Hello,

We film fly-through tours of hotels, shops and museums. Our own pilots fly the craft and our own bench repairs them, so every broken part is our bill. We need a small FPV quadcopter with propeller guards, 1,000 a year.

It should be 85 mm from motor to motor across the diagonal. Ready to fly but without its pack, it must fit a case pocket of 130 x 130 x 60 mm and weigh under 90 g. It must lift a pack of up to 50 g. Most of ours are two-cell packs, 7.6 V, 450 mAh, about 30 g, 15.5 x 13.5 mm in section, with XT30 plugs. We want three minutes of gentle flight from one.

It will touch walls and door frames. A sideways knock of 12 N anywhere on the guard must break nothing and leave the blades free. The same 12 N from below, on one edge in a bad landing, must not break it either.

We already own the video sets, and they must move from craft to craft:
- Camera: 16 g, 20 mm across its side seats, two M2 threads in each side, 8 mm apart. Tilt is set by hand from 0 to 30 degrees up. Propeller shake must not show in the picture.
- Transmitter: 33.5 x 33.5 x 13 mm, 16 g, M2 threads on a 25.5 mm square, two 5.8 GHz antennas. It runs hot and needs air.

The radio link is 2.4 GHz. All flying is indoors, at 5 to 35 °C, with some dust.

A pilot should change a broken guard on site within 15 minutes, using hex keys only.

Without camera, transmitter and pack we aim at 110 euros a craft, and 5 euros for a spare guard. We expect a maker with the usual machining, sheet metal and printing in house, and regular suppliers for castings, mouldings, rubber, springs, circuit boards, coatings and fasteners.

Regards,
Fleet manager

---

**What the numbers ask for**

With 79 g of craft and a 50 g pack, each rotor lifts 129 / 4 = 32 g. The 12 N knock is about ten times the weight of craft and pack. It can arrive on the guard from the side, or from below at one edge. The hard part is room: a 33.5 mm transmitter and a 15.5 mm pack must share the middle of an 85 mm craft with four propellers.

**Fitting the transmitter between the blades**

The rotors stand at ±30 mm, 42.4 mm from the centre. A 48 mm propeller sweeps to 24 mm, so neighbouring discs are 12 mm apart and opposite ones 37 mm.

| Choice | Alternative | Why it loses |
|---|---|---|
| Propellers under the plate, pack on top | Propellers above | The pack is at least 13.5 mm wide and the gap between discs is 12 mm, so it would have to stand above the blades |
| Transmitter underneath, turned 45° | Square to the craft | Its corner reaches 21.9 mm along the diagonal; the blades come in to 18.5 mm |
| 48 mm propellers | 51 mm (2 inch) | Leaves 42.4 − 25.4 − 16.75 = 0.3 mm to the transmitter, against 1.7 mm |
| One open band round the outside | Four closed rings | A ring's inner side would stand 14.8 mm from the centre, inside the transmitter's 16.75 mm |

Motor and propeller hang 12 mm below the plate. The 13 mm transmitter starts 6 mm below the plate and so shares about half that height, which keeps the craft low.

**Carrying the knock from guard to plate**

One 2 mm plate carries everything. Its arms are 4.6 mm wide, and a 2.4 mm brace joins the motor pads on each side. A Y-shaped strut on each motor pad reaches out and 9 mm down to the guard, which is held at eight points. The same three M1.4 screws clamp strut, plate and motor.

A 12 N push up on a strut tip acts 23 mm from the outer motor screw. The section there is 3.9 x 1.5 mm net, so the stress is 12 × 23 / 1.46 = about 190 MPa. That rules out plastic; 7075-T6 aluminium yields at about 500 MPa, and the twist from a push on one tip adds only about 50 MPa of shear.

The guard's band is 2 mm thick and 3.6 mm tall, and thickens to 2.9 mm toward its bumpers. It clears the blades by 25.6 − 23.95 = 1.65 mm. I estimate that 12 N midway between two struts moves it 1.5 mm, which needs a test.

In the plate, strength decides over price. Phenolic laminate is cheaper to buy and to rout, and it doesn't conduct beside soldered battery leads. But it bears around 100 MPa, and 12 N from below asks 12 × 52 / 3.07 = about 200 MPa of an arm, less what the brace takes. Woven carbon bears about 500 MPa along its fibres but far less at 45° to them, so the plate is carbon, cut with its fibres along the arms. Because carbon conducts, the routed plate gets 0.03 mm of insulating lacquer all over, edges and windows too.

**Lifting 129 g**

| Per rotor | Needed | Available |
|---|---|---|
| Torque in hover | about 1.6 mN m on the front pair with a 50 g pack | 1.7 mN m rated |
| Torque at full throttle, 7.6 V | 5.2 mN m (estimate) | 5.2 mN m peak, in bursts |
| Current | 10 A from a full pack | 12 A half bridges |

The motor is a 1003 outrunner of 14,800 rpm/V, so 9.55 / 14,800 = 0.645 mN m per ampere. Its 1.5 mm shaft runs in two ball bearings. Full thrust is estimated at 115 g a rotor. Four motors could draw 40 A, so the firmware holds the sum to the plug's 30 A.

**A steady picture that still tilts**

The camera hangs between two cheeks under a forked 1.5 mm carrier, which floats on four silicone dampers. Two hollow ones stand at the fork tips. Two slim pins stand at the rear, where the carrier's crossbar is only 3.4 mm wide. Two screws form the pivot. Two more run in arc slots of 8 mm radius, which clamp the angle and end the travel at 0 and 30°. The guard's band passes below the lens hood, 1.4 mm clear when the camera is level.

**Pieces and how they are made at 1,000 a year**

| Piece | Material | Process | What it asks of the shape |
|---|---|---|---|
| Main plate | woven carbon laminate, fibres along the arms | routed, then lacquered | flat, rounded inside corners |
| Carrier | phenolic laminate | routed | flat, rounded inside corners |
| Struts (4) | aluminium 7075-T6 | milled from both sides, anodised | one plan, one side profile |
| Guard | PETG | filament printed flat | beads run along the band; no tool for a 116 mm part |
| Battery holder, cradle | TPU | injection moulded | 1° draft |
| Wire clips (3) | PA6 | injection moulded | one constant section |
| Cheeks, lens hood, tail mount, antenna boom | PA12 | powder printed | latches and cross holes without slides |
| Dampers (2 + 2) | silicone | compression moulded | turned shapes, entry cones |
| Flight board | FR4 | etched and reflowed | 32 mm square with a tab for the battery leads |

Motors, propellers, antennas, plugs, sockets, grommets, spacers and screws are bought.

**Wires in a 2.9 mm gap**

The flight board sits on grommets between plate and transmitter, with 2.9 mm above it. I find no 10 A plug for that height, so the motor wires are soldered into the board. They run under the arms, held by three clips and, on the front left arm, a tie that also holds the battery leads. A four-wire harness and the camera's ribbon go to the transmitter. Its two antenna leads rise through the tail mount, and the 2.4 GHz lead goes from the board to an antenna on the boom.

**Building it and mending it**

1. Press the two nuts into the plate. Slide the struts into the guard and drive its eight screws. They lock by a nylon patch, because thread locker can craze PETG.
2. Set this cage on the plate and screw up the motors, then the battery holder.
3. Put the board under the plate, solder the wires on its open underside, and fit clips and tie.
4. Screw the cradle to the transmitter and hang both on four M2 screws.
5. Add tail mount, boom and antennas, then the camera on its carrier, and the propellers last.

The video set comes off with screws and plugs. A new guard takes 20 screws, eight in the guard and twelve at the motors, with two hex keys. A new motor needs the transmitter off and a soldering iron.

**Check against the brief**

| Target | Verdict |
|---|---|
| 85 mm diagonal | Met: 84.9 mm |
| Pocket 130 x 130 x 60 mm | Met: 116 x 116 x 49 mm |
| Under 90 g | Not shown until a craft is weighed: 79 g expected, from an estimate of 74 to 84 g. Carbon in place of phenolic makes up about 4 cm³ × 0.2 g/cm³ = 0.8 g of it, besides its lacquer |
| Lift a 50 g pack | To be tested; within the 30 A limit I expect about 100 g of thrust a rotor, three times the weight. Hover takes about 1.6 of the front motors' rated 1.7 mN m, so their heat must be measured. The loop takes only the 15.5 x 13.5 mm pack, and a thicker one needs a larger loop, which isn't in the model yet; the buyer must give the pack's section |
| Three minutes | To be tested: with the 30 g pack, hover takes about 25 W for the motors, or 3.3 A from the pack, and up to 1.4 A for video. That gives 0.45 × 60 / 4.7 = 5.7 min, before losses in the board and a reserve in the pack |
| 12 N from the side | To be tested: only 0.15 mm remains to the blades, which a print's tolerance can use up, so the band must first be made stiffer or set further out. One arm alone would see 12 × 52 / 7.05 = 89 MPa of carbon's 500 |
| 12 N from below | To be tested: an arm sees 12 × 52 / 3.07 = about 200 MPa, less what the brace takes, and carbon bears about 500 MPa along its fibres. The test is for the braces, which lie at 45° to the fibres, and for the guard's printed band, whose stresses are still to be worked out |
| Camera, transmitter and XT30 plug fit, 2.4 GHz link, tilt 0 to 30° | Met in size: cheeks 20 mm apart with screws 8 mm apart, a 33.7 mm cradle with holes on 25.5 mm, an XT30 on the leads, slots that stop at 0 and 30°. The link's range is to be tested |
| Shake-free picture | To be tested, to settle the dampers' hardness |
| Transmitter cooling, 5 to 35 °C, dust | To be tested; its ribs are open below |
| Guard change in 15 min | To be tested; the camera overhangs the guard, so either the struts are drawn out of it first or the camera comes off too |
| 110 and 5 euros | Not costed, for want of prices at 1,000 a year; a phenolic carrier, a printed guard and printed nylon mounts serve it, the dearer main plate doesn't |

Other weak spots:
- The guard is open above and below, so it protects only from the side. Blades can cut a hand there, so the battery plug's sleeve is printed BLADES CUT, KEEP CLEAR, where it is seen each time a pack is plugged in. A manual goes with every craft and says to keep hands off the propellers and bystanders out of reach while a pack is plugged in. Whether that is enough must still be asked of the buyer; if not, the guard needs bars over and under the blades.
- The hood stands 7 to 10 mm ahead of the band between the front lobes, depending on the tilt. A flat wall meets the bumpers first, but a post can hit the camera, so the guard needs a bumper ahead of the hood before release.
- The centre of mass lies 2.8 to 4.5 mm ahead of the rotors' centre, so the front pair works harder.
- Full throttle is for bursts in flight; held on the bench it may overheat motors and board. The manual keeps bench runs short, at low throttle and without propellers. It must also say how long a burst may last, which a test has to find. Neither the manual nor the model that follows has that figure yet, and it holds up the release.

design.py (build123d, millimetres) builds the pieces and their assembly, and ends with product, the parts list, where each made piece names the folder of its shop programs. Its other words: bodies: what moves as one, the first standing still; joins: how the copies of a body hold; joints: a tree, each at 0 in the pose drawn; holds_by: the pair that keeps a setting, or hand, or load; flexible: thin and springy; stops: copies that meet at the end of a range; cables: drawn only; order: each copy with the way it comes from, and how far; show: about six seconds of the product at work; in_place: wound, tied or threaded where it sits; limbs: a latch, tab or flap that bends as part of its piece; carries: the load of its use; yearly: how many are made in a year; spec: the ratings, loads, sizes and flows of such a product; drives: what moves each axis; tools: tool points with their payload; balances: it walks, flies, swims or balances. Part 1 of 2:

FILE: design.py
"""85 mm pusher FPV quadcopter with an open propeller guard. X is forward, Y left, Z up."""
import math
from functools import cache

from build123d import *


# Rotors: name, place, blade angle from X, turning sense seen from above
MOTOR_XY = 30
ROTORS = [("rear right", -1, -1, 52, 1), ("front right", 1, -1, 84, -1), ("front left", 1, 1, 34, 1), ("rear left", -1, 1, 25, -1)]
MOTOR_REACH = MOTOR_XY * math.sqrt(2)

# Main plate
PLATE_Z, PLATE_T = 21, 2
PLATE_TOP = PLATE_Z + PLATE_T
ARM_W, ARM_SHIFT = 4.6, 0.6
BRACE_Y, BRACE_W = 32, 2.4
CROSSBAR_X = (18.9, 22.6)
FORK_Y = (13.3, 15.8)
TONGUE_X, TONGUE_W = -26, 6.2
ROUTED_R = 1.1
USB_X, USB_OPENING = 11.7, (4, 9.5)
MOTOR_PCD, MOTOR_HOLE, SHAFT_RELIEF = 6.6, 1.5, 3  # 3 x M1.4 on 6.6, the micro motor standard
STACK_PITCH, M2_HOLE = 25.5, 2.2  # 25.5 mm whoop board standard
STACK_REACH = STACK_PITCH / math.sqrt(2)
PRESS_NUT_D, NUT_SINK = 3, 0.2

# Y strut
PAD_T, LOBE_R, NECK_R, SHAFT_WINDOW = 1.5, 2, 2.7, 2.6
STEM_W, BRANCH_W, FORK_X = 3.6, 2.7, 16
TIP_X, TIP_Y, TIP_D, TIP_DROP = 26.4, 9, 3.3, 9
STRUT_BACK = [(-6, PAD_T, 0), (6, PAD_T, 8), (17, -2.1, 40), (30, -7.4, 0)]
STRUT_BELLY = [(-6, 0, 0), (5.8, 0, 6), (16.5, -4.1, 38), (23.7, -7.1, 3.2), (24.8, -TIP_DROP, 0), (30, -TIP_DROP, 0)]
GUARD_THREAD, GUARD_PITCH = 1.6, 0.35

# Guard
LOBE_IN_R, BAND_T, BAND_H, WAIST = 25.6, 2, 3.6, 43
FLARE, FLARE_SHIFT = 0.9, 4
GUARD_Z = PLATE_TOP - TIP_DROP - BAND_H
BUMPER_R, BUMPER_H, BUMPER_INSET, BUMPER_ROOF = 3.9, 8.4, 1.1, 0.9
GUARD_CBORE_D, GUARD_CBORE_H = 3.3, 1.8

# 1003 motor, measured down from its mounting face
BASE_T, TUBE_D, TUBE_L = 1.5, 4.7, 5.9
STATOR_D, STATOR_H, STATOR_DROP, TEETH = 10, 3, 2.6, 9
AIR_GAP, MAGNET_T, MAGNET_GAP, MAGNETS = 0.12, 0.5, 0.7, 12
BELL_D, RING_D, RING_DROP, RING_LIP, BELL_DROP = 13, 12.5, 1.9, 0.8, 7.4
BELL_GROOVES, GROOVE_PITCH, GROOVE_R, GROOVE_DEPTH = 3, 0.8, 1, 0.04
SHAFT_D, SHAFT_TAIL, BEARING_D, BEARING_W, BEARING_DROP = 1.5, 2.8, 4, 1.2, 0.3  # 681X bearings

# Propeller: radius, chord, blade angle, sweep, thickness
PROP_D, HUB_D, HUB_H, BLADE_DROP, PROP_PRESS = 48, 5.2, 4.8, 2.7, 0.01
BLADE = [(1.8, 3, 36, 0, 1), (4.5, 4.8, 35, 0.2, 0.8), (8, 7.2, 30, 0.5, 0.65), (12, 8, 25, 0.7, 0.55), (16, 7.3, 21, 0.6, 0.5),
         (20, 5.7, 17, 0.1, 0.45), (22.5, 4.2, 15, -0.6, 0.4), (PROP_D / 2 - 0.2, 3, 14, -1.2, 0.3)]

# Stack, turned 45 degrees under the plate
STACK_TURN = 45
FOOT_D, FOOT_H = 6.4, 2
VTX_W, VTX_H, VTX_R, VTX_SINK, VTX_STEP = 33.5, 13, 4.4, 1, 2.7
VTX_TOP = FOOT_H + VTX_H
PORT_Z, PORT_DEPTH, HARNESS_X, RIBBON_X, COAX_PORT = 11.2, 0.8, -6.2, 8.3, 9.2
SPACER_D, SPACER_L = 3, PLATE_Z - VTX_TOP
CRADLE_WALL, CRADLE_PLAY, CRADLE_RIM, CRADLE_GAP, CRADLE_WINDOW, CRADLE_SEAT = 1.1, 0.1, 6.5, 20, 23, 1.5
BOARD_W, BOARD_R, BOARD_T, BOARD_Z, BOARD_HOLE = 32, 3.2, 1.2, 16.9, 4
BOARD_TOP = BOARD_Z + BOARD_T
BOARD_TAB = (22.6, -10, 3, 3.6)  # for the battery leads and the shunt
LEAD_PADS, LEAD_HOLE = {"plus": (19.1, -5.2), "minus": (16.4, -7.8)}, 2
PHASE_X, PHASE_PITCH, PHASE_HOLE, PHASE_D = 14.6, 2, 0.9, 0.8
VIDEO_SOCKET, RADIO_SOCKET, RADIO_D, PLUG_GRIP = (-6.7, 13.9), (-13.6, 6.6), 2, 0.04
USB_SHELL = (3.2, 8.9, 5.5)  # USB Type-C receptacle, upright
GROMMET_D, GROMMET_RIBS, GROMMET_SQUEEZE = 4.8, 3, 0.12

# Battery holder: a broad rib inside the loop stretches 5% round a two-cell pack, which lies clear above the screw heads
HOLDER_X, HOLDER_W, HOLDER_H, HOLDER_WALL, HOLDER_FLOOR, HOLDER_FOOT = (-15.7, 1.6), 9.6, 15.8, 1, 1.5, 1.2
HOLDER_SCREW_X, HOLDER_BOSS_D, HOLDER_BOSS_H = 4.9, 7.6, 2.2
PACK, PACK_R, PACK_SQUEEZE, RIB_W = (15.5, 13.5), 2, 0.7, 5.6
SLEEVE_D, SLEEVE_L, SLEEVE_FLANGE, SLEEVE_T = 2.8, 1.3, 4.4, 0.3
DRAFT = 1

# Wire clips
CLIP_AT, CLIP_L, CLIP_WALL, CLIP_HOOK, CLIP_DEPTH, CLIP_GRIP = 21, 3, 1.2, 0.6, 2.1, 0.04
CLIP_ROOM = 0.2  # between ledge and arm, so that the hooks snap over the thickest sheet

# Camera, measured from its pivot
PIVOT_X, PIVOT_Z, TILT, TILT_MAX = 30.4, 25.4, 12, 30
CAMERA_SEAT, CAMERA_W, CAMERA_H, OPTICAL_Z = 20, 18.4, 20, 1.7  # 20 mm camera standard, M2 side threads
CAMERA_BACK, CAMERA_SEAM, CAMERA_NOSE, CAMERA_FRONT = -3.5, 4.8, 13.8, 17.6
LENS_W, LENS_H, LENS_SCREW_X, WINDOW_T, LOCK_R = 15, 17.6, 6.7, 0.7, 8
HOOD_BACK, HOOD_FRONT, HOOD_WALL, HOOD_PLAY, HOOD_BEAD_X = 10.8, 19.2, 1, 0.15, 12.2
VENTS, VENT_PITCH, CHIN_RIBS = 4, 2.7, 3
RIBBON_EXIT = (-4.5, -5)  # low on the back, so that the ribbon bows freely under the plate's crossbar at every tilt

# Carrier, cheeks and dampers
CARRIER_Z, CARRIER_T, CARRIER_X, RAIL_Y = 28.5, 1.5, (19.1, 22.5), (11.5, 14.8)
CARRIER_ARCH = 1.4
CHEEK_FOOT, CHEEK_SCREW, CHEEK_HOLE = 1.2, (22.6, 12.9), 1.7
FRONT_DAMPER, FRONT_NECK, FORK_TIP_R, DAMPER_BORE = (42.6, 15.3), 3.5, 2.8, 2
DAMPER_BALL, DAMPER_HEAD, DAMPER_HEAD_H = 5.6, 4.8, 1.8
DAMPER_BARB, DAMPER_CONE, BORE_FLOOR, HOLE_CHAMFER = 0.4, 2, 1.2, 0.25
REAR_DAMPER, REAR_NECK, PULL_TAIL = (20.8, 4), 1.8, (1.4, 5.4)

# Tail
TAIL_SCREW_X, TAIL_W, TAIL_FLOOR = -23, 14, 1.6
TUBE_ROOT, TUBE_LEAN, TAIL_TUBE_D, TAIL_TUBE_L = (-23.3, 4.5, 26), 12, 4.4, 12
FERRULE_D, FERRULE_L, TUBE_LIP = 2.6, 9, 1.5
LATCH_W, LATCH_L, LATCH_SLIT, LATCH_GRIP = 1.8, 7, 0.5, 0.4
LATCH_ROOM = 0.3  # between the seated ferrule and the barb, so that the latch snaps over it
WHIP_D, WHIP_BEND_R, WHIP_BEND, WHIP_END = 1.9, 10, 46, 5
BOOM_BOLT, BOOM_W, BOOM_HEAD, BOOM_HEAD_R, BOOM_HEAD_W = (-27.4, 25.7), 6.4, (-37.8, 36.4), 3.3, 13
BOOM_SCREW_SINK = 1.1
BOOM_NUT_SINK, BOOM_NUT_W, BOOM_NUT_T = 2.3, 3.2, 1
DIPOLE_BARREL, DIPOLE_SPAN, DIPOLE_D = (3.4, 20), 46, 1.2
DIPOLE_STEM, DIPOLE_GRIP, DIPOLE_THROAT = (2.4, 3.6), 0.1, 3

# Battery plug and leads
PLUG_AT, PLUG_RISE, PLUG_SIZE, PLUG_NECK, LEAD_D = (21.6, 31, 27.8), 8, (11.4, 12, 9), (8, 5.5, 6), 2.2
CAPACITOR, LEAD_LIFT = (6.3, 7), 1

# Button screws: thread, pitch, head diameter, head height, key
M14, M16, M2 = (1.4, 0.3, 2.6, 0.9, 1.3), (1.6, 0.35, 2.9, 0.8, 0.9), (2, 0.4, 3.5, 1.3, 1.3)

ON_BASE = (Align.CENTER, Align.CENTER, Align.MIN)
HANGING = (Align.CENTER, Align.CENTER, Align.MAX)


def outline(corners, plane=Plane.XY):
    """A closed outline through corners (x, y, radius)."""
    with BuildSketch(plane) as sketch:
        with BuildLine():
            FilletPolyline([c[:2] for c in corners], radius=[c[2] for c in corners], close=True)
        make_face()
    return sketch.sketch


def other_side(corners):
    return [(x, -y, r) for x, y, r in reversed(corners)]


def on_arm(along, across, sx=1, sy=1):
    """A point of an arm: along its diagonal, and across it toward the brace."""
    return sx * (along - across) / math.sqrt(2), sy * (along + across) / math.sqrt(2)


def hollow_corners(sketch):
    """The sharp inside corners of a sketch's outline."""
    face = sketch.face()
    return [v for v in face.outer_wire().vertices() if sum(face.is_inside(Vector(v) + Vector(0.05, 0).rotate(Axis.Z, 10 * k + 3)) for k in range(36)) > 19]


# ---------------------------------------------------------------- frame

def make_main_plate():
    inner, outer = ARM_SHIFT - ARM_W / 2, ARM_SHIFT + ARM_W / 2
    corner = MOTOR_PCD / 2 + 2 * LOBE_R
    pad_tip = MOTOR_XY + corner / math.sqrt(2)
    brace_in, brace_out = BRACE_Y - BRACE_W / 2, BRACE_Y + BRACE_W / 2
    tip_x, tip_y = FRONT_DAMPER
    nose = tip_x + FORK_TIP_R + 0.1
    left = [(CROSSBAR_X[1], 10.3, 2), (25.6, FORK_Y[0], 2), (37, FORK_Y[0], 6), (nose, tip_y - 3.3, 2.6), (nose, tip_y + 3, 2.8), (38.6, 18.7, 8),
            (25.8, 23.7, ROUTED_R), (32.3, 24.6, LOBE_R), (pad_tip, pad_tip, LOBE_R), (27.6, brace_out, 3),
            (-27.6, brace_out, 3), (-pad_tip, pad_tip, LOBE_R), (*on_arm(MOTOR_REACH - corner / 2, -corner * math.cos(math.radians(30)), -1), LOBE_R),
            (*on_arm(MOTOR_REACH - corner / 2, inner, -1), ROUTED_R), (*on_arm(16.6, inner, -1), 1.5), (-13.6, 5.2, 1.5), (-15.6, TONGUE_W / 2, 1.5), (TONGUE_X, TONGUE_W / 2, 2)]
    brace_end = brace_in * math.sqrt(2) - outer
    side_window = [(*on_arm(brace_end, outer), 1.8), (*on_arm(brace_end, outer, -1), 1.8), (*on_arm(15.8, outer, -1), 2.5), (-3.4, 16.6, 3),
                   (0, STACK_REACH + 7.4, 2.7), (3.4, 16.6, 3), (*on_arm(15.8, outer), 2.5)]
    board_window = [(-6.2, 7.4, ROUTED_R), (6.2, 7.4, ROUTED_R), (8.8, 9.6, ROUTED_R), (0, 14.8, 2), (-8.8, 9.6, ROUTED_R)]
    lead_window = [(*on_arm(16.8, inner), 1.2), (15.5, 5, 1.2), (CROSSBAR_X[0], 3.2, ROUTED_R), (*on_arm(CROSSBAR_X[0] * math.sqrt(2) + inner, inner), ROUTED_R)]
    fork_window = [(*on_arm(28, inner), 1.5), (23.6, FORK_Y[1], 2), (42.4, FORK_Y[1], ROUTED_R), (*on_arm(32, inner), 2)]
    with BuildPart() as plate:
        extrude(outline(left + other_side(left)), PLATE_T, dir=(0, 0, 1))
        for window in (side_window, board_window, lead_window, fork_window):
            for side in (window, other_side(window)):
                extrude(outline(side), PLATE_T, dir=(0, 0, 1), mode=Mode.SUBTRACT)
        with BuildSketch():
            with Locations((USB_X, 0)):
                SlotOverall(USB_OPENING[1], USB_OPENING[0], rotation=90)
            with PolarLocations(MOTOR_REACH, 4, 45):
                Circle(SHAFT_RELIEF / 2)
                with PolarLocations(MOTOR_PCD / 2, 3):
                    Circle(MOTOR_HOLE / 2)
            with PolarLocations(STACK_REACH, 4):
                Circle(M2_HOLE / 2)
            with Locations((HOLDER_SCREW_X, 0), (TAIL_SCREW_X, 0)):
                Circle(PRESS_NUT_D / 2)
        extrude(amount=PLATE_T, mode=Mode.SUBTRACT)
        for (x, y), neck in ((FRONT_DAMPER, FRONT_NECK), (REAR_DAMPER, REAR_NECK)):
            with Locations((x, y, PLATE_T), (x, -y, PLATE_T)):
                CounterSinkHole(neck / 2, neck / 2 + HOLE_CHAMFER, counter_sink_angle=90)
    return plate.part


@cache
def strut_plan():
    spread, length = math.degrees(math.atan2(TIP_Y, TIP_X - FORK_X)), math.hypot(TIP_Y, TIP_X - FORK_X)
    with BuildSketch() as plan:
        Circle(MOTOR_PCD / 2 - 0.2)
        with PolarLocations(MOTOR_PCD / 2, 3):
            Circle(LOBE_R)
        with Locations((MOTOR_PCD / 2 - 0.3, 0)):
            Circle(NECK_R)
        Rectangle(FORK_X, STEM_W, align=(Align.MIN, Align.CENTER))
        for side in (1, -1):
            with Locations((FORK_X, 0)):
                Rectangle(length, BRANCH_W, rotation=side * spread, align=(Align.MIN, Align.CENTER))
            with Locations((TIP_X, side * TIP_Y)):
                Circle(TIP_D / 2)
        with Locations((FORK_X, 0)):
            Rectangle(2, STEM_W)
        fillet([v for v in hollow_corners(plan) if abs(v.X - FORK_X) < 1.5], 4)
        fillet(hollow_corners(plan), 1.6)
    return plan.sketch


def make_strut():
    with BuildPart() as strut:
        extrude(strut_plan(), TIP_DROP + 1, both=True)
        extrude(outline(STRUT_BACK + STRUT_BELLY[::-1], Plane.XZ), 2 * TIP_Y, both=True, mode=Mode.INTERSECT)
        Hole(SHAFT_WINDOW / 2)
        with PolarLocations(MOTOR_PCD / 2, 3):
            Hole(MOTOR_HOLE / 2)
        with Locations((TIP_X, TIP_Y), (TIP_X, -TIP_Y)):
            Hole(GUARD_THREAD / 2)
    return strut.part


def strut_tips(z=0):
    """Where the eight tips stand; X points away from the motor."""
    lean = math.degrees(math.atan2(TIP_Y, TIP_X))
    return [Rot(Z=45 + 90 * k) * Pos(MOTOR_REACH + TIP_X, side * TIP_Y, z) * Rot(Z=side * lean) for k in range(4) for side in (1, -1)]


def make_guard():
    """Band and bumpers in one piece. The band thickens toward the bumpers, so that a knock of 12 N between two struts leaves it clear of the blades."""
    with BuildPart() as bumper:
        revolve(outline([(0, 0, 0), (BUMPER_R - 0.6, 0, 0), (BUMPER_R, 2.4, 5), (BUMPER_R, BUMPER_H, 1.4), (0, BUMPER_H, 0)], Plane.XZ))
        with Locations((0, 0, BAND_H)):
            Box(BUMPER_R + 1, 3 * BUMPER_R, BUMPER_H, align=(Align.MAX, Align.CENTER, Align.MIN), mode=Mode.SUBTRACT)
        with BuildSketch(Plane.XY.offset(BAND_H)):
            SlotCenterToCenter(2 * BUMPER_INSET, TIP_D + 0.6)
            Rectangle(1.4, TIP_D + 1.2)  # the branch enters at a slant
        extrude(amount=BUMPER_H - BAND_H - BUMPER_ROOF, mode=Mode.SUBTRACT)
    centres = [tip * Pos(-BUMPER_INSET, 0) for tip in strut_tips()]
    with BuildPart() as guard:
        with BuildSketch() as band:
            with GridLocations(2 * MOTOR_XY, 2 * MOTOR_XY, 2, 2):
                Circle(LOBE_IN_R + BAND_T)
            Rectangle(2 * WAIST + BAND_T, 2 * WAIST + BAND_T)
            with Locations([tip * Pos(FLARE_SHIFT - math.hypot(TIP_X, TIP_Y), 0) for tip in strut_tips()]):
                Circle(LOBE_IN_R + BAND_T + FLARE - FLARE_SHIFT)
            with Locations(centres):
                Circle(BUMPER_R - 0.3)
            fillet([v for v in hollow_corners(band) if min(abs(v.X), abs(v.Y)) > MOTOR_XY], 4)
        extrude(amount=BAND_H)
        with Locations(centres):
            add(bumper.part)
        with BuildSketch():
            with GridLocations(2 * MOTOR_XY, 2 * MOTOR_XY, 2, 2):
                Circle(LOBE_IN_R)
            Rectangle(2 * WAIST - BAND_T, 2 * WAIST - BAND_T)
        extrude(amount=BUMPER_H, mode=Mode.SUBTRACT)
        with Locations(strut_tips()):  # screws from below
            Cylinder(GUARD_THREAD / 2 + 0.2, BAND_H, align=ON_BASE, mode=Mode.SUBTRACT)
            Cylinder(GUARD_CBORE_D / 2, GUARD_CBORE_H, align=ON_BASE, mode=Mode.SUBTRACT)
    return guard.part


def make_wire_clip():
    half, floor = ARM_W / 2 - CLIP_GRIP, -CLIP_DEPTH - CLIP_WALL
    right = [(half + CLIP_WALL, floor, 1.2), (half + CLIP_WALL, PLATE_T + 1.2, 0.4), (half + 0.2, PLATE_T + 1.2, 0), (half - CLIP_HOOK, PLATE_T + 0.3, 0), (half - CLIP_HOOK, PLATE_T, 0),
             (half, PLATE_T, 0), (half, -CLIP_ROOM, 0), (half - CLIP_HOOK, -CLIP_ROOM, 0), (half - CLIP_HOOK, -CLIP_DEPTH, 0.4)]
    with BuildPart() as clip:
        extrude(outline(right + [(-y, z, r) for y, z, r in reversed(right)], Plane.YZ), CLIP_L / 2, both=True)
    return clip.part


def make_battery_holder():
    rear, front = HOLDER_X
    middle, length, height = (rear + front) / 2, front - rear, HOLDER_H - HOLDER_FLOOR - HOLDER_WALL
    rib_draft = RIB_W * math.tan(math.radians(DRAFT))
    mouth = (HOLDER_W / 2, length - 2 * HOLDER_WALL + 0.2, height + 0.2, 1)
    rib_edge = (RIB_W / 2, *(side - PACK_SQUEEZE + rib_draft for side in PACK), PACK_R)
    rib_crown = (0, *(side - PACK_SQUEEZE for side in PACK), PACK_R)
    with BuildPart() as holder:
        with BuildSketch(Plane.XZ):
            with Locations((middle, HOLDER_H / 2)):
                RectangleRounded(length, HOLDER_H, 1.8)
        extrude(amount=HOLDER_W / 2, both=True, taper=DRAFT)
        for side in (1, -1):
            for y, wide, high, radius in (rib_crown, rib_edge, mouth):
                with BuildSketch(Plane.XZ.offset(side * y)):
                    with Locations((middle, HOLDER_FLOOR + height / 2)):
                        RectangleRounded(wide, high, radius)
            loft(ruled=True, mode=Mode.SUBTRACT)
        with BuildSketch():
            with Locations((HOLDER_SCREW_X, 0)):
                Circle(HOLDER_BOSS_D / 2 + 0.4)
            with Locations((front - HOLDER_WALL + 0.2, 0)):
                Rectangle(HOLDER_SCREW_X - front + HOLDER_WALL - 0.2, HOLDER_BOSS_D + 0.8, align=(Align.MIN, Align.CENTER))
        extrude(amount=HOLDER_FOOT)
        heel = -STACK_REACH - SLEEVE_FLANGE / 2
        foot = [(rear + HOLDER_WALL - 0.2, 3.6, 0), (heel, 3.4, 2)]
        extrude(outline(foot + other_side(foot)), HOLDER_FOOT + NUT_SINK, dir=(0, 0, 1))  # rear foot
        with Locations((HOLDER_SCREW_X, 0, 0)):
            Cylinder(HOLDER_BOSS_D / 2, HOLDER_BOSS_H, align=ON_BASE)
        with Locations((HOLDER_SCREW_X, 0, HOLDER_BOSS_H)):
            CounterBoreHole(SLEEVE_D / 2, HOLDER_BOSS_D / 2 - 0.9, HOLDER_BOSS_H - HOLDER_FOOT)
        with Locations((-STACK_REACH, 0, 0)):
            Cylinder(SLEEVE_D / 2, HOLDER_FOOT + NUT_SINK, align=ON_BASE, mode=Mode.SUBTRACT)
    return holder.part


def make_holder_sleeve():
    """It takes the screw's pull, and its flange squeezes the holder's foot by 0.1. The front one stands on the press nut."""
    with BuildPart() as sleeve:
        Cylinder(SLEEVE_D / 2, SLEEVE_L, align=ON_BASE)
        with Locations((0, 0, SLEEVE_L)):
            Cylinder(SLEEVE_FLANGE / 2, SLEEVE_T, align=ON_BASE)
        Hole(M2[0] / 2 + 0.05)
    return sleeve.part


# ---------------------------------------------------------------- stack

def cradle_skin():
    side = VTX_W + 2 * (CRADLE_PLAY + CRADLE_WALL)
    with BuildPart() as skin:
        with BuildSketch():
            RectangleRounded(side, side, VTX_R + CRADLE_PLAY + CRADLE_WALL)
        extrude(amount=VTX_H, taper=-DRAFT)
        fillet(skin.edges().group_by(Axis.Z)[0], 1.2)
        with GridLocations(STACK_PITCH, STACK_PITCH, 2, 2):  # landing feet, which keep the transmitter's ribs off the ground and let air under them
            Cone(FOOT_D / 2 - 0.2, FOOT_D / 2, FOOT_H, align=HANGING)
    return skin.part


def cradle_gaps():
    """The blades pass here, on all four sides."""
    gap = [(-CRADLE_GAP / 2, CRADLE_RIM, 1.5), (CRADLE_GAP / 2, CRADLE_RIM, 1.5), (CRADLE_GAP / 2 + 0.6, VTX_H + 1, 0), (-CRADLE_GAP / 2 - 0.6, VTX_H + 1, 0)]
    return [outline(gap, plane) for plane in (Plane.XZ, Plane.YZ)]


def make_cradle():
    floor, seat, room = VTX_SINK, VTX_STEP, VTX_W + 2 * CRADLE_PLAY
    with BuildPart() as cradle:
        add(cradle_skin())
        with BuildSketch(Plane.XY.offset(floor)):
            RectangleRounded(room, room, VTX_R + CRADLE_PLAY)
        extrude(amount=VTX_H, taper=-DRAFT, mode=Mode.SUBTRACT)
        with GridLocations(STACK_PITCH, STACK_PITCH, 2, 2):
            Cylinder(2.9, seat, align=ON_BASE)
            with Locations((0, 0, CRADLE_SEAT)):
                Cylinder(M2[2] / 2 + 0.2, CRADLE_SEAT + FOOT_H, align=HANGING, mode=Mode.SUBTRACT)
            Hole(M2_HOLE / 2)
        with BuildSketch():
            RectangleRounded(CRADLE_WINDOW, CRADLE_WINDOW, 4.5)  # cooling window
        extrude(amount=floor, mode=Mode.SUBTRACT)
        for gap in cradle_gaps():
            extrude(gap, VTX_W, both=True, mode=Mode.SUBTRACT)
    return cradle.part


def make_transmitter():
    with BuildPart() as case:
        with BuildSketch(Plane.XY.offset(VTX_SINK)):
            RectangleRounded(VTX_W, VTX_W, VTX_R)
        extrude(amount=VTX_H - VTX_SINK)
        chamfer(case.edges().filter_by(Plane.XY), 0.4)
        with GridLocations(2, 0, 9, 1):
            Box(1, CRADLE_WINDOW - 4, VTX_SINK, align=ON_BASE)  # cooling ribs
        with BuildSketch(Plane.XY.offset(VTX_H / 2)):
            Rectangle(VTX_W + 2, VTX_W + 2)
            RectangleRounded(VTX_W - 0.5, VTX_W - 0.5, VTX_R - 0.25, mode=Mode.SUBTRACT)
        extrude(amount=0.3, mode=Mode.SUBTRACT)  # seam of the case
        with GridLocations(STACK_PITCH + 3, STACK_PITCH + 3, 2, 2):
            with Locations((0, 0, VTX_STEP)):
                Box(9.2, 9.2, VTX_STEP, align=HANGING, mode=Mode.SUBTRACT)
        with GridLocations(STACK_PITCH, STACK_PITCH, 2, 2):
            Hole(M2[0] / 2)
        with BuildSketch(Plane.XZ.offset(VTX_W / 2)):
            with Locations((-2.5, 9.4)):
                SlotOverall(USB_SHELL[1], USB_SHELL[0])
        extrude(amount=-5, mode=Mode.SUBTRACT)
        with Locations((-VTX_W / 2, 0, 9.4)):
            Box(4, 11.5, 1.1, mode=Mode.SUBTRACT)  # card slot
        with Locations((0, 0, PORT_Z)):  # sockets of the harness, the camera's ribbon and the two antennas
            with Locations((HARNESS_X, VTX_W / 2), (RIBBON_X, -VTX_W / 2)):
                Box(3.6, 2 * PORT_DEPTH, 1.6, mode=Mode.SUBTRACT)
            with Locations((-COAX_PORT, VTX_W / 2), (-VTX_W / 2, COAX_PORT)):
                Box(2 * PORT_DEPTH, 2 * PORT_DEPTH, 1.6, mode=Mode.SUBTRACT)
    return case.part


def make_flight_board():
    reach, low, high, bevel = BOARD_TAB
    half = BOARD_W / 2
    corners = [(half, half, BOARD_R), (-half, half, BOARD_R), (-half, -half, BOARD_R), (half, -half, BOARD_R),
               (half, low, 1), (reach - bevel, low, 1.5), (reach, low + bevel, 1.5), (reach, high - bevel, 1.5), (reach - bevel, high, 1.5), (half, high, 1)]
    with BuildPart() as board:
        extrude(outline(corners), BOARD_T, dir=(0, 0, 1))
        with GridLocations(STACK_PITCH, STACK_PITCH, 2, 2):
            Hole(BOARD_HOLE / 2)
        with Locations(*LEAD_PADS.values()):
            Hole(LEAD_HOLE / 2)
        with PolarLocations(PHASE_X, 4):
            with GridLocations(0, PHASE_PITCH, 1, 3):
                Hole(PHASE_HOLE / 2)
    return board.part


def make_grommet():
    """At its free length: plate and transmitter squeeze it down to the spacer's."""
    below, above = (gap * (1 + GROMMET_SQUEEZE) for gap in (BOARD_Z - VTX_TOP, PLATE_Z - BOARD_TOP))
    bore = SPACER_D / 2
    rib = above / GROMMET_RIBS
    ribs = [corner for k in range(GROMMET_RIBS) for corner in ((GROMMET_D / 2, BOARD_T + k * rib, 0.25), (GROMMET_D / 2, BOARD_T + (k + 0.7) * rib, 0.25),
            (GROMMET_D / 2 - 0.3, BOARD_T + (k + 0.7) * rib, 0), (GROMMET_D / 2 - 0.3, BOARD_T + (k + 1) * rib, 0))]
    with BuildPart() as grommet:  # for an M2 stack on 3 mm spacers and a 4 mm board hole
        revolve(outline([(bore, -below, 0), (BOARD_HOLE / 2, -below, 0), (GROMMET_D / 2, -0.6, 0), (GROMMET_D / 2, 0, 0), (BOARD_HOLE / 2, 0, 0),
                         (BOARD_HOLE / 2, BOARD_T, 0), *ribs, (bore, BOARD_T + above, 0)], Plane.XZ))
    return grommet.part


def make_stack_spacer():
    with BuildPart() as spacer:
        Cylinder(SPACER_D / 2, SPACER_L, align=ON_BASE)
        chamfer(spacer.edges().filter_by(GeomType.CIRCLE), 0.1)
        Hole(M2[0] / 2 + 0.05)
    return spacer.part


def make_usb_socket():
    depth, width, height = USB_SHELL
    with BuildPart() as socket:
        with BuildSketch():
            SlotOverall(width, depth, rotation=90)
        extrude(amount=height)
        with BuildSketch(Plane.XY.offset(0.8)):
            SlotOverall(8.34, 2.56, rotation=90)  # USB Type-C mouth
        extrude(amount=height, mode=Mode.SUBTRACT)
        Box(0.7, 6.7, height - 0.8, align=ON_BASE)
    return socket.part


def make_video_socket():
    with BuildPart() as socket:
        Box(5.6, 3.4, 1.9, align=ON_BASE)
        with Locations((0, 0.7, 0.3)):
            Box(4.6, 2, 1.2, align=ON_BASE, mode=Mode.SUBTRACT)
            with Locations((1, 0, 1.2)):
                Box(0.8, 2, 0.4, align=ON_BASE, mode=Mode.SUBTRACT)  # keyway
    return socket.part


def make_video_plug():
    with BuildPart() as plug:
        with Locations((0, 1.1, 0.3)):
            Box(4.6 + PLUG_GRIP, 2.8, 1.2, align=ON_BASE)
            with Locations((1, 0, 1.2)):
                Box(0.7, 2.8, 0.3, align=ON_BASE)  # key
    return plug.part


def make_radio_socket():
    with BuildPart() as socket:  # U.FL
        Box(2.6, 2.6, 0.35, align=ON_BASE)
        Cylinder(RADIO_D / 2, 1.25, align=ON_BASE)
        chamfer(socket.edges().sort_by(Axis.Z)[-1], 0.1)
    return socket.part


def make_radio_plug():
    with BuildPart() as plug:  # U.FL
        with Locations((0, 0, 0.35)):
            Cylinder(RADIO_D / 2 + 0.25, 1.55, align=ON_BASE)
        with Locations((-1, 0, 0.8)):
            Box(2.6, 1.2, 1.1, align=ON_BASE)
        Cylinder((RADIO_D - PLUG_GRIP) / 2, 1.3, align=ON_BASE, mode=Mode.SUBTRACT)
    return plug.part


# ---------------------------------------------------------------- motor and propeller

def make_motor_base():
    with BuildPart() as base:
        with BuildSketch():
            Circle(TUBE_D / 2 + 0.6)
            with PolarLocations(MOTOR_PCD / 4, 3):
                SlotCenterToCenter(MOTOR_PCD / 2, 2.9)
            with Locations((-3.2, 0)):
                RectangleRounded(2.4, 3, 0.4)  # the leads leave here
        extrude(amount=-BASE_T)
        Cylinder(TUBE_D / 2 + 0.3, STATOR_DROP, align=HANGING)
        Cylinder(TUBE_D / 2, TUBE_L, align=HANGING)
        Hole(BEARING_D / 2 - 0.5)
        Cylinder(BEARING_D / 2, BEARING_DROP + BEARING_W, align=HANGING, mode=Mode.SUBTRACT)
        with Locations((0, 0, -TUBE_L)):
            Cylinder(BEARING_D / 2, BEARING_W, align=ON_BASE, mode=Mode.SUBTRACT)
        with PolarLocations(MOTOR_PCD / 2, 3):
            Cylinder(M14[0] / 2, BASE_T, align=HANGING, mode=Mode.SUBTRACT)
    return base.part


def make_stator():
    with BuildPart() as stator:
        with BuildSketch(Plane.XY.offset(-STATOR_DROP)):
            Circle(STATOR_D / 2)
            Circle(STATOR_D / 2 - 0.4, mode=Mode.SUBTRACT)
            with PolarLocations(STATOR_D / 2, TEETH, 180 / TEETH):
                Rectangle(2, 0.7, mode=Mode.SUBTRACT)
            with PolarLocations(TUBE_D / 2, TEETH):
                Rectangle((STATOR_D - TUBE_D) / 2 - 0.2, 0.9, align=(Align.MIN, Align.CENTER))
            Circle(TUBE_D / 2 + 0.5)
            Circle(TUBE_D / 2, mode=Mode.SUBTRACT)
        extrude(amount=-STATOR_H)
    return stator.part


def make_winding():
    with BuildPart() as winding:
        with BuildSketch(Plane.YZ.offset(TUBE_D / 2 + 0.6)):
            with Locations((0, -STATOR_DROP - STATOR_H / 2)):
                RectangleRounded(2, STATOR_H + 1.1, 0.7)
                Rectangle(0.9, STATOR_H, mode=Mode.SUBTRACT)
        coil = extrude(amount=1.5, mode=Mode.PRIVATE)
        with PolarLocations(0, TEETH):
            add(coil)
        with Locations((0, 0, -STATOR_DROP - STATOR_H - 0.35)):
            Torus(TUBE_D / 2 + 0.65, 0.15)  # the links between the coils
    return winding.part


def make_motor_bearing():
    with BuildPart() as bearing:
        Cylinder(BEARING_D / 2, BEARING_W, align=ON_BASE)
        Hole(SHAFT_D / 2)
        with BuildSketch(Plane.XY, Plane.XY.offset(BEARING_W)):
            Circle(BEARING_D / 2 - 0.35)
            Circle(SHAFT_D / 2 + 0.35, mode=Mode.SUBTRACT)
        extrude(amount=0.15, both=True, mode=Mode.SUBTRACT)  # shields
    return bearing.part


def make_bell():
    rim, skirt, inside = RING_DROP + RING_LIP, BELL_DROP - 1.2, BELL_DROP - 0.7
    with BuildPart() as bell:
        revolve(outline([(BELL_D / 2, -rim, 0), (BELL_D / 2, -skirt - 0.1, 0.4), (BELL_D / 2 - 2, -BELL_DROP, 0), (SHAFT_D / 2, -BELL_DROP, 0), (SHAFT_D / 2, -TUBE_L - 0.05, 0),
                         (1.1, -TUBE_L - 0.05, 0), (1.6, -inside, 0), (BELL_D / 2 - 2, -inside, 0), (RING_D / 2 - 0.7, -skirt + 0.2, 0), (RING_D / 2, -skirt + 0.2, 0), (RING_D / 2, -rim, 0)], Plane.XZ))
        with BuildSketch(Plane.XY.offset(-BELL_DROP)):
            with PolarLocations(3.9, 6):
                RectangleRounded(2.3, 2.5, 0.8)  # cooling windows
        extrude(amount=1.3, mode=Mode.SUBTRACT)
        with BuildSketch(Plane.XZ):
            with Locations((BELL_D / 2 + GROOVE_R - GROOVE_DEPTH, -(rim + skirt) / 2)):
                with GridLocations(0, GROOVE_PITCH, 1, BELL_GROOVES):
                    Circle(GROOVE_R)  # turned grooves
        revolve(mode=Mode.SUBTRACT)
    return bell.part


def make_flux_ring():
    bore, foot = STATOR_D / 2 + AIR_GAP + MAGNET_T, BELL_DROP - 1.4
    with BuildPart() as ring:
        revolve(outline([(bore, -RING_DROP, 0), (BELL_D / 2, -RING_DROP, 0.2), (BELL_D / 2, -RING_DROP - RING_LIP, 0), (RING_D / 2, -RING_DROP - RING_LIP, 0), (RING_D / 2, -foot, 0), (bore, -foot, 0)], Plane.XZ))
    return ring.part


def make_magnets():
    face = STATOR_D / 2 + AIR_GAP
    with BuildPart() as magnets:
        with Locations((0, 0, -STATOR_DROP + 0.4)):
            Cylinder(face + MAGNET_T, STATOR_H + 0.8, align=HANGING)
            Hole(face)
            with PolarLocations(face, MAGNETS):
                Box(3 * MAGNET_T, MAGNET_GAP, STATOR_H + 0.5, align=HANGING, mode=Mode.SUBTRACT)
    return magnets.part


def make_motor_shaft():
    with BuildPart() as shaft:
        with Locations((0, 0, SHAFT_TAIL)):
            Cylinder(SHAFT_D / 2, SHAFT_TAIL + BELL_DROP + HUB_H - 0.3, align=HANGING)
        chamfer(shaft.edges().filter_by(GeomType.CIRCLE), 0.15)
        with BuildSketch(Plane.XY.offset(0.2 - BEARING_DROP)):
            Circle(SHAFT_D)
            Circle(SHAFT_D / 2 - 0.2, mode=Mode.SUBTRACT)
        extrude(amount=0.3, mode=Mode.SUBTRACT)  # groove for the clip
    return shaft.part


def make_shaft_washer():
    with BuildPart() as washer:
        with Locations((0, 0, -BEARING_DROP)):
            Cylinder(1.2, 0.2, align=ON_BASE)
        Hole(SHAFT_D / 2)
    return washer.part


def make_shaft_clip():
    with BuildPart() as clip:
        with BuildSketch(Plane.XY.offset(0.2 - BEARING_DROP)):
            Circle(1.25)
            Circle(SHAFT_D / 2 - 0.2, mode=Mode.SUBTRACT)
            Rectangle(2, 0.85, align=(Align.MIN, Align.CENTER), mode=Mode.SUBTRACT)
        extrude(amount=0.3)
    return clip.part


@cache
def make_propeller_ccw():
    with BuildPart() as blade:
        for radius, chord, angle, sweep_back, thick in BLADE:
            camber = 0.04 * chord
            with BuildSketch(Plane.YZ.offset(radius) * Pos(sweep_back, -BLADE_DROP) * Rot(Z=angle)):
                with BuildLine():
                    Spline((-chord / 2, 0.06), (0.1 * chord, camber + thick / 2), (chord / 2, 0.08))
                    Line((chord / 2, 0.08), (chord / 2, -0.08))
                    Spline((chord / 2, -0.08), (0.1 * chord, camber - thick / 2), (-chord / 2, -0.06))
                    Line((-chord / 2, -0.06), (-chord / 2, 0.06))
                make_face()
        loft()
    with BuildPart() as propeller:
        Cylinder(HUB_D / 2, HUB_H, align=HANGING)
        fillet(propeller.edges().group_by(Axis.Z)[0], 0.4)
        with PolarLocations(0, 2):
            add(blade.part)
        CounterSinkHole((SHAFT_D - PROP_PRESS) / 2, SHAFT_D / 2 + 0.3, counter_sink_angle=60)
    return propeller.part


def make_propeller_cw():
    with BuildPart() as propeller:
        add(make_propeller_ccw())
        mirror(about=Plane.XZ, mode=Mode.REPLACE)
    return propeller.part


# ---------------------------------------------------------------- camera

def across(x, width, height, radius):
    """A rounded section across the optical axis."""
    with BuildSketch(Plane.YZ.offset(x)) as section:
        with Locations((0, OPTICAL_Z)):
            RectangleRounded(width, height, radius)
    return section.sketch


def make_camera():
    top, half, bevel = OPTICAL_Z + CAMERA_H / 2, CAMERA_W / 2, 3
    bottom = top - CAMERA_H
    right = [(half - bevel, bottom, 1), (half, bottom + bevel - 0.6, 1.5), (half, top - bevel + 0.6, 1.5), (half - bevel, top, 1)]
    back = [(CAMERA_BACK, half - bevel + 0.3, 0.5), (CAMERA_BACK + 3.4, half + 0.2, 0), (CAMERA_FRONT, half + 0.2, 0)]
    with BuildPart() as camera:
        extrude(outline(right + [(-y, z, r) for y, z, r in reversed(right)], Plane.YZ.offset(CAMERA_BACK)), HOOD_BACK - CAMERA_BACK, dir=(1, 0, 0))
        extrude(outline(back + other_side(back)), CAMERA_H, both=True, mode=Mode.INTERSECT)
        extrude(across(HOOD_BACK, CAMERA_W, CAMERA_H, 4), CAMERA_NOSE - HOOD_BACK)
        loft([across(CAMERA_NOSE, CAMERA_W, CAMERA_H, 4), across(CAMERA_FRONT, LENS_W, LENS_H, 4)])
        with BuildSketch(Plane.XZ):
            with Locations((0, LOCK_R / 2)):
                SlotCenterToCenter(LOCK_R, 4.6, rotation=90)  # side pads
        extrude(amount=CAMERA_SEAT / 2, both=True)
        with BuildSketch(Plane.YZ.offset(CAMERA_SEAM)):
            with Locations((0, OPTICAL_Z)):
                Rectangle(CAMERA_W + 2, CAMERA_H + 2)
                RectangleRounded(CAMERA_W - 1, CAMERA_H - 1, 4.6, mode=Mode.SUBTRACT)
        extrude(amount=0.4, mode=Mode.SUBTRACT)  # seam of the case
        with BuildSketch(Plane.XY.offset(top - 1.2)):
            with Locations((CAMERA_BACK + 3.6, 0)):
                Circle(5.2)
            with Locations((CAMERA_BACK - 1.2, 0)):
                RectangleRounded(3, 4, 0.6)
        extrude(amount=-1)  # cover of the cable's plug
        with Locations((LENS_SCREW_X, 0, top)):  # lens locking screw
            Cylinder(2.3, 0.8, align=HANGING)
            Cone(2, 1.6, 0.4, align=ON_BASE)
            Cylinder(1.2, 1, mode=Mode.SUBTRACT)
        with BuildSketch(Plane.XY.offset(top - 0.5)):
            with Locations((LENS_SCREW_X, 0)):
                RegularPolygon(0.6, 6)
        extrude(amount=-0.7, mode=Mode.SUBTRACT)
        with Locations((HOOD_BEAD_X, 0, top), (HOOD_BEAD_X, 0, bottom)):
            Box(1.6, 8, 1, mode=Mode.SUBTRACT)  # grooves for the hood
        with Locations(Plane.YZ.offset(CAMERA_FRONT) * Pos(0, OPTICAL_Z)):
            Cone(4.2, 6, 1.2, align=HANGING, mode=Mode.SUBTRACT)
            with Locations((0, 0, -9.2)):
                Sphere(9, arc_size1=62, align=None)  # front lens
        for side in (1, -1):
            with Locations(Plane.XZ.offset(side * (CAMERA_SEAT / 2 - 2))):
                with Locations((0, 0), (0, LOCK_R)):
                    Cylinder(M2[0] / 2, 4, mode=Mode.SUBTRACT)
    return camera.part


def make_window():
    with BuildPart() as window:
        extrude(across(CAMERA_FRONT, LENS_W, LENS_H, 4), WINDOW_T)
    return window.part


def make_lens_hood():
    play, skin = 2 * HOOD_PLAY, 2 * (HOOD_PLAY + HOOD_WALL)
    top, bottom = OPTICAL_Z + (CAMERA_H + skin) / 2, OPTICAL_Z - (CAMERA_H + skin) / 2
    half, lip = (CAMERA_W + skin) / 2, CAMERA_FRONT + WINDOW_T
    chin = [(HOOD_BACK + 1, half - 0.3, 0), (HOOD_FRONT - 1.4, half + 2, 0.6), (HOOD_FRONT - 1.2, half - 1.6, 0.3), (HOOD_FRONT + 1.6, half - 3.4, 1.2)]
    with BuildPart() as hood:
        extrude(across(HOOD_BACK, CAMERA_W + skin, CAMERA_H + skin, 4.6), CAMERA_NOSE + 0.6 - HOOD_BACK)
        loft([across(CAMERA_NOSE + 0.6, CAMERA_W + skin, CAMERA_H + skin, 4.6), across(HOOD_FRONT, LENS_W + skin - 0.4, CAMERA_H + skin - 1.4, 4.2)])
        extrude(across(HOOD_BACK, CAMERA_W + skin + 0.6, CAMERA_H + skin + 0.6, 4.9), 0.9)  # rear lip
        extrude(across(HOOD_FRONT - 0.2, LENS_W + 1, LENS_H + 1, 4.4), 0.7)  # rim round the window
        extrude(outline(chin + other_side(chin), Plane.XY.offset(bottom - 0.5)), 2.4, dir=(0, 0, 1))
        with Locations((HOOD_FRONT + 1.6, 0, bottom + 0.7)):
            with Locations([(0, 0, 0.8 * (k - (CHIN_RIBS - 1) / 2)) for k in range(CHIN_RIBS)]):
                Cylinder(0.3, 2 * (half - 4.8), rotation=(90, 0, 0))  # ribs of the chin
        extrude(across(HOOD_BACK, CAMERA_W + play, CAMERA_H + play, 4 + HOOD_PLAY), CAMERA_NOSE - HOOD_BACK, mode=Mode.SUBTRACT)
        loft([across(CAMERA_NOSE, CAMERA_W + play, CAMERA_H + play, 4 + HOOD_PLAY), across(CAMERA_FRONT, LENS_W + play, LENS_H + play, 4 + HOOD_PLAY)], mode=Mode.SUBTRACT)
        extrude(across(CAMERA_FRONT, LENS_W + play, LENS_H + play, 4 + HOOD_PLAY), WINDOW_T, mode=Mode.SUBTRACT)
        extrude(across(lip, LENS_W - 1.2, LENS_H - 1.2, 3.6), 3, mode=Mode.SUBTRACT)
        with BuildSketch(Plane.XZ):
            with Locations((HOOD_FRONT, OPTICAL_Z + 2.5)):
                RectangleRounded(7, 7, 2)
        extrude(amount=half + 1, both=True, mode=Mode.SUBTRACT)  # finger notches
        with BuildSketch(Plane.XY.offset(top)):
            with Locations((HOOD_FRONT - 3.4, 0)):
                with GridLocations(0, VENT_PITCH, 1, VENTS):
                    RectangleRounded(4, 1.7, 0.5)
        extrude(amount=-3, mode=Mode.SUBTRACT)
        with Locations((HOOD_FRONT - 2.8, half + 0.2, bottom), (HOOD_FRONT - 2.8, -half - 0.2, bottom)):
            Cylinder(0.45, 4.2, mode=Mode.SUBTRACT)
        for side in (1, -1):  # snap beads, 30 degrees on and 45 off, which draw the window tight
            wall = OPTICAL_Z + side * (CAMERA_H / 2 + HOOD_PLAY)
            bead = [(HOOD_BEAD_X - 1.2, wall + side * 0.2, 0), (HOOD_BEAD_X + 0.1, wall - side * 0.55, 0), (HOOD_BEAD_X + 0.4, wall - side * 0.55, 0), (HOOD_BEAD_X + 1.15, wall + side * 0.2, 0)]
            extrude(outline(bead, Plane.XZ), 3, both=True)
    return hood.part


def rail_tip():
    """The end of a rail round its front damper, outer edge first."""
    x, y = FRONT_DAMPER
    return [(x - 4.6, RAIL_Y[1], 2), (x - 1.2, y + FORK_TIP_R, 2.6), (x + FORK_TIP_R, y + FORK_TIP_R, 2.6), (x + FORK_TIP_R, y - FORK_TIP_R + 0.3, 2.6), (x - 5, RAIL_Y[0], 8)]


def make_carrier():
    left = [(CARRIER_X[0], REAR_DAMPER[1] + 1, 40), (CARRIER_X[0] + CARRIER_ARCH, RAIL_Y[1], 2.4), *rail_tip(), (CARRIER_X[1] + 2.6, RAIL_Y[0], 1.5),
            (CARRIER_X[1] + CARRIER_ARCH / 2, RAIL_Y[0] - 2.1, 1.5), (CARRIER_X[1], REAR_DAMPER[1], 30)]
    with BuildPart() as carrier:
        extrude(outline(left + other_side(left)), CARRIER_T, dir=(0, 0, 1))
        for (x, y), d in ((FRONT_DAMPER, FRONT_NECK), (CHEEK_SCREW, CHEEK_HOLE)):
            with Locations((x, y), (x, -y)):
                Hole(d / 2)
        with Locations([(REAR_DAMPER[0], side * REAR_DAMPER[1], CARRIER_T) for side in (1, -1)]):
            CounterSinkHole(REAR_NECK / 2, REAR_NECK / 2 + HOLE_CHAMFER, counter_sink_angle=90)
    return carrier.part


@cache
def make_left_cheek():
    """Z is measured from the carrier's underside."""
    pivot, inner = (PIVOT_X, PIVOT_Z - CARRIER_Z), CAMERA_SEAT / 2
    slack = math.degrees((M2_HOLE - M2[0]) / 2 / LOCK_R)
    back, front = CARRIER_X[1] + 3, PIVOT_X + 6
    wall = [(back, -CHEEK_FOOT, 0), (PIVOT_X - 2.2, pivot[1] - 2.4, 2), (PIVOT_X + 2.4, pivot[1] - 2.4, 2), (front, -CHEEK_FOOT, 0), (front, CARRIER_T, 1),
            (PIVOT_X + 1.8, 7.4, 2.4), (back - 2.2, 6.4, 2.4), (back - 1, CARRIER_T + 0.8, 0), (back, CARRIER_T + 0.2, 0)]
    foot = [(CHEEK_SCREW[0] - 2, RAIL_Y[1], 1.8), *rail_tip()[:-1], (front, RAIL_Y[0], 0), (front, RAIL_Y[0] - 0.5, 0), (CHEEK_SCREW[0] - 2, RAIL_Y[0] - 0.5, 1.8)]
    with BuildPart() as cheek:
        extrude(outline(wall, Plane.XZ.offset(-inner)), RAIL_Y[0] - inner - 0.1, dir=(0, 1, 0))
        extrude(outline(foot), CHEEK_FOOT, dir=(0, 0, -1))
        with Locations(CHEEK_SCREW):
            Cylinder(1.75, 4, align=HANGING)
            Hole(0.65)  # pilot of a thread-forming screw
        with Locations(Pos(*FRONT_DAMPER, -CHEEK_FOOT) * Rot(X=180)):
            CounterSinkHole(FRONT_NECK / 2, FRONT_NECK / 2 + DAMPER_BARB, counter_sink_angle=90)  # leads the damper's head in
        with BuildSketch(Plane.XZ):
            with Locations(pivot):
                Circle(M2[0] / 2 + 0.1)
                with PolarLocations(LOCK_R, 2, 90 + slack, 2 * (TILT_MAX - 2 * slack)):
                    Circle(M2_HOLE / 2)
            with BuildLine():
                low, high = (CenterArc(pivot, LOCK_R + side * M2_HOLE / 2, 90 + slack, TILT_MAX - 2 * slack) for side in (-1, 1))
                Line(low @ 0, high @ 0)
                Line(low @ 1, high @ 1)
            make_face()
        extrude(amount=-RAIL_Y[0], mode=Mode.SUBTRACT)
    return cheek.part


def make_right_cheek():
    with BuildPart() as cheek:
        add(make_left_cheek())
        mirror(about=Plane.XZ, mode=Mode.REPLACE)
    return cheek.part

def make_front_damper():
    """A hollow damping ball; Z is measured from the plate's underside. Its head folds through cheek and carrier from below.
    A blunt pin in the blind bore then stretches the foot's cone through the plate. The ball passes no hole."""
    neck, ball, head, foot, bore = FRONT_NECK / 2, DAMPER_BALL / 2, DAMPER_HEAD / 2, FRONT_NECK / 2 + DAMPER_BARB, DAMPER_BORE / 2
    ball_top, top = CARRIER_Z - CHEEK_FOOT - PLATE_Z, CARRIER_Z + CARRIER_T - PLATE_Z
    with BuildPart() as damper:
        revolve(outline([(0, -DAMPER_CONE, 0), (neck - 0.4, -DAMPER_CONE, 0.4), (foot, -0.3, 0), (foot, 0, 0), (neck, 0, 0), (neck, PLATE_T, 0), (ball, PLATE_T, 0.6), (ball, ball_top, 0.6),
                         (neck, ball_top, 0), (neck, top, 0), (head, top, 0), (head, top + DAMPER_HEAD_H, 0.6), (bore, top + DAMPER_HEAD_H, 0), (bore, -BORE_FLOOR, 0), (0, -BORE_FLOOR, 0)], Plane.XZ))
    return damper.part


def make_rear_damper():
    """A pull-through pin; Z is measured from the plate's underside. Its tail draws it down through the carrier, and later its barb through the plate. The head passes no hole."""
    neck, body, tail = REAR_NECK / 2, REAR_NECK / 2 + DAMPER_BARB, PULL_TAIL[0] / 2
    under, top, tip = CARRIER_Z - PLATE_Z, CARRIER_Z + CARRIER_T - PLATE_Z, -PULL_TAIL[1]
    with BuildPart() as damper:
        revolve(outline([(0, tip, 0), (tail, tip, 0.4), (tail, -DAMPER_CONE, 0), (body, -0.3, 0), (body, 0, 0), (neck, 0, 0), (neck, PLATE_T - HOLE_CHAMFER, 0), (body, PLATE_T - HOLE_CHAMFER + DAMPER_BARB, 0),
                         (body, under, 0), (neck, under, 0), (neck, top, 0), (body + 0.2, top, 0), (body + 0.2, top + 0.6, 0.4), (0, top + 0.6, 0)], Plane.XZ))
    return damper.part


# ---------------------------------------------------------------- tail

def tube_place(side):
    x, y, z = TUBE_ROOT
    return Pos(x, side * y, z) * Rot(Y=-TUBE_LEAN)


def make_tail_mount():
    """Z is measured from the plate's top."""
    front, rear, half = -STACK_REACH - 2.3, BOOM_BOLT[0] - 2.6, TAIL_W / 2
    bolt = (BOOM_BOLT[0], BOOM_BOLT[1] - PLATE_TOP)
    plan = [(front, half - 2.2, 0.8), (front - 2.6, half, 1.5), (rear, half, 1)]
    bore, seat, tip = FERRULE_D / 2 + 0.1, TAIL_TUBE_L - TUBE_LIP + LATCH_ROOM, WHIP_D / 2 - LATCH_GRIP
    with BuildPart() as barb:
        extrude(outline([(-bore - 0.1, seat, 0), (-tip, seat, 0), (-tip, seat + 0.2, 0), (-bore - 0.1, TAIL_TUBE_L, 0)], Plane.XZ), LATCH_W / 2, both=True)
    with BuildPart() as mount:
        extrude(outline([(front, -3.2, 1), (front, 4.4, 1), (-26.4, 4.8, 2), (-28, 7.6, 0.8), (rear, 7, 0.8), (rear, 0.6, 2), (-25.6, -3.2, 2)], Plane.XZ), half, both=True)
        extrude(outline(plan + other_side(plan)), 10, both=True, mode=Mode.INTERSECT)
        Box(80, TONGUE_W + 0.3, 5, align=HANGING, mode=Mode.SUBTRACT)  # straddles the plate's tongue
        with Locations((bolt[0] + 2, 0, 0)):
            Box(10, BOOM_W + 0.3, 8, align=(Align.MAX, Align.CENTER, Align.MIN), mode=Mode.SUBTRACT)
        with Locations([Pos(0, 0, -PLATE_TOP) * tube_place(side) for side in (1, -1)]):
            Cylinder(TAIL_TUBE_D / 2, TAIL_TUBE_L, align=ON_BASE)
            with Locations((-0.5, 0, seat - LATCH_ROOM - FERRULE_L)):
                Box(2.2, 2.6, 12, align=HANGING, mode=Mode.SUBTRACT)  # passes the lead's U.FL plug
            with Locations((0, 0, TAIL_TUBE_L)):
                Cylinder(bore, FERRULE_L + TUBE_LIP, align=HANGING, mode=Mode.SUBTRACT)
                with GridLocations(0, LATCH_W + LATCH_SLIT, 1, 2):  # a latch that keeps the ferrule in and presses on the whip, since nylon doesn't grip as TPU does
                    Box(TAIL_TUBE_D, LATCH_SLIT, LATCH_L, align=(Align.MAX, Align.CENTER, Align.MAX), mode=Mode.SUBTRACT)
            add(barb.part)
        with Locations((TAIL_SCREW_X, 0, 6)):
            CounterBoreHole(M2_HOLE / 2, M2[2] / 2 + 0.15, 6 - TAIL_FLOOR)
        with Locations(Plane.XZ.offset(half) * Pos(*bolt)):
            CounterBoreHole(M16[0] / 2 + 0.1, M16[2] / 2 + 0.15, BOOM_SCREW_SINK)
        with BuildSketch(Plane.XZ.offset(-half)):
            with Locations(bolt):
                Rectangle(BOOM_NUT_W + 0.2, BOOM_NUT_W + 0.2)  # pocket of the square nut
        extrude(amount=BOOM_NUT_SINK, mode=Mode.SUBTRACT)
    return mount.part


def make_antenna_boom():
    """Measured from its bolt."""
    head = (BOOM_HEAD[0] - BOOM_BOLT[0], BOOM_HEAD[1] - BOOM_BOLT[1])
    bore, throat = DIPOLE_BARREL[0] - DIPOLE_GRIP, DIPOLE_THROAT / 2
    with BuildPart() as boom:
        extrude(outline([(2, -2, 0.5), (2, 1.6, 0.8), (head[0] + 2.4, head[1] + 1, 0), (head[0] - 0.2, head[1] - 2, 0), (-1.4, -2, 1.5)], Plane.XZ), BOOM_W / 2, both=True)
        with Locations(Plane.XZ * Pos(*head)):
            Cylinder(BOOM_HEAD_R, BOOM_HEAD_W - 2)
            with Locations((-0.5, 0, BOOM_HEAD_W / 2 - 0.5), (-0.5, 0, 0.5 - BOOM_HEAD_W / 2)):
                Cylinder(BOOM_HEAD_R + 0.6, 1)
        with BuildSketch(Plane.XZ):
            with Locations(head):
                Circle(bore / 2)
                Polygon((0, throat), (-2.2, throat), (-5, bore / 2 + 0.8), (-5, -bore / 2 - 0.8), (-2.2, -throat), (0, -throat), align=None)
        extrude(amount=BOOM_HEAD_W, both=True, mode=Mode.SUBTRACT)  # the antenna snaps in from behind
        with Locations((head[0] + 0.6, 0, head[1])):
            Box(2.8, 7.6, BOOM_HEAD_R + 1, align=ON_BASE, mode=Mode.SUBTRACT)
        with Locations((head[0] + 1.7, 0, head[1])):
            with GridLocations(0, BOOM_W + 0.4, 1, 2):
                Cylinder(0.5, 2 * BOOM_HEAD_R + 2, mode=Mode.SUBTRACT)
        with Locations((head[0] + DIPOLE_STEM[0] / 2, 0, head[1])):  # the antenna's stem stands in this slot, so that it can't slide along its seat
            Box(6, DIPOLE_STEM[0] + 0.2, BOOM_HEAD_R + 2, align=(Align.MAX, Align.CENTER, Align.MAX), mode=Mode.SUBTRACT)
        with Locations(Plane.XZ):
            Hole(M16[0] / 2 + 0.1)
    return boom.part


def make_whip():
    with BuildPart() as whip:
        with BuildLine(Plane.XZ) as path:
            stem = Line((0, TAIL_TUBE_L - TUBE_LIP), (0, TAIL_TUBE_L + 1))
            bend = JernArc(stem @ 1, stem % 1, WHIP_BEND_R, WHIP_BEND)
            Line(bend @ 1, bend @ 1 + (bend % 1) * WHIP_END)
        with BuildSketch(Plane.XY.offset(TAIL_TUBE_L - TUBE_LIP)):
            Circle(WHIP_D / 2)
        sweep(path=path.line)
        with Locations((0, 0, TAIL_TUBE_L - TUBE_LIP)):
            Cylinder(FERRULE_D / 2, FERRULE_L, align=HANGING)
        chamfer(whip.edges().sort_by(Axis.Z)[0], 0.2)
    return whip.part


def make_dipole():
    barrel, length = DIPOLE_BARREL
    with BuildPart() as dipole:
        with BuildLine() as path:
            ThreePointArc((0.5, -DIPOLE_SPAN / 2), (-0.6, 0), (0.5, DIPOLE_SPAN / 2))
        with BuildSketch(Plane(path.line @ 0, z_dir=path.line % 0)):
            Circle(DIPOLE_D / 2)
        sweep(path=path.line)
        with Locations(Plane.XZ):
            Cylinder(barrel / 2, length)
            with Locations((0, 0, length / 2 - 0.6), (0, 0, 0.6 - length / 2)):
                Cylinder(barrel / 2 + 0.25, 1.2)
        Cylinder(DIPOLE_STEM[0] / 2, DIPOLE_STEM[1], align=HANGING)
    return dipole.part


# ---------------------------------------------------------------- battery lead and fasteners

def make_battery_plug():
    """An XT30 plug and a capacitor in one sleeve; the leads enter at the origin, along Y."""
    (wide, long, high), (neck_w, neck_l, neck_h) = PLUG_SIZE, PLUG_NECK
    with BuildPart() as plug:
        for y, w, h, r in ((0, neck_w + 0.4, neck_h + 0.2, 1.4), (neck_l / 3, neck_w, neck_h, 1.6), (neck_l - 1.4, neck_w + 0.8, neck_h + 0.8, 1.8), (neck_l, wide, high, 1.4)):
            with BuildSketch(Plane.XZ.offset(-y)):
                RectangleRounded(w, h, r)
        loft()
        for y, r in ((neck_l, 1.4), (neck_l + long, 0.9)):
            with BuildSketch(Plane.XZ.offset(-y)):
                RectangleRounded(wide, high, r)
        loft()
        can_r, can_l = CAPACITOR[0] / 2, CAPACITOR[1]
        with Locations(Pos(can_r - wide / 2 - 0.2, neck_l - 0.8, high / 2 - can_r + 0.3) * Rot(X=-90)):
            add(revolve(outline([(0, 0, 0), (can_r, 0, 0.8), (can_r, can_l - 2, 4), (can_r - 0.8, can_l + 1, 0), (0, can_l + 1, 0)], Plane.XZ), mode=Mode.PRIVATE))  # the capacitor swells the sleeve
        with BuildSketch(Plane.XZ):
            RectangleRounded(neck_w - 0.8, neck_h - 0.8, 1.2)
        extrude(amount=-2, mode=Mode.SUBTRACT)
        with BuildSketch(Plane.XZ.offset(-neck_l - long)):
            with Locations((0, -1.2)):
                RectangleRounded(9.2, 4.2, 1)  # XT30 shroud and pins
                with GridLocations(5, 0, 2, 1):
                    Circle(1, mode=Mode.SUBTRACT)
        extrude(amount=5.5, mode=Mode.SUBTRACT)
    return plug.part
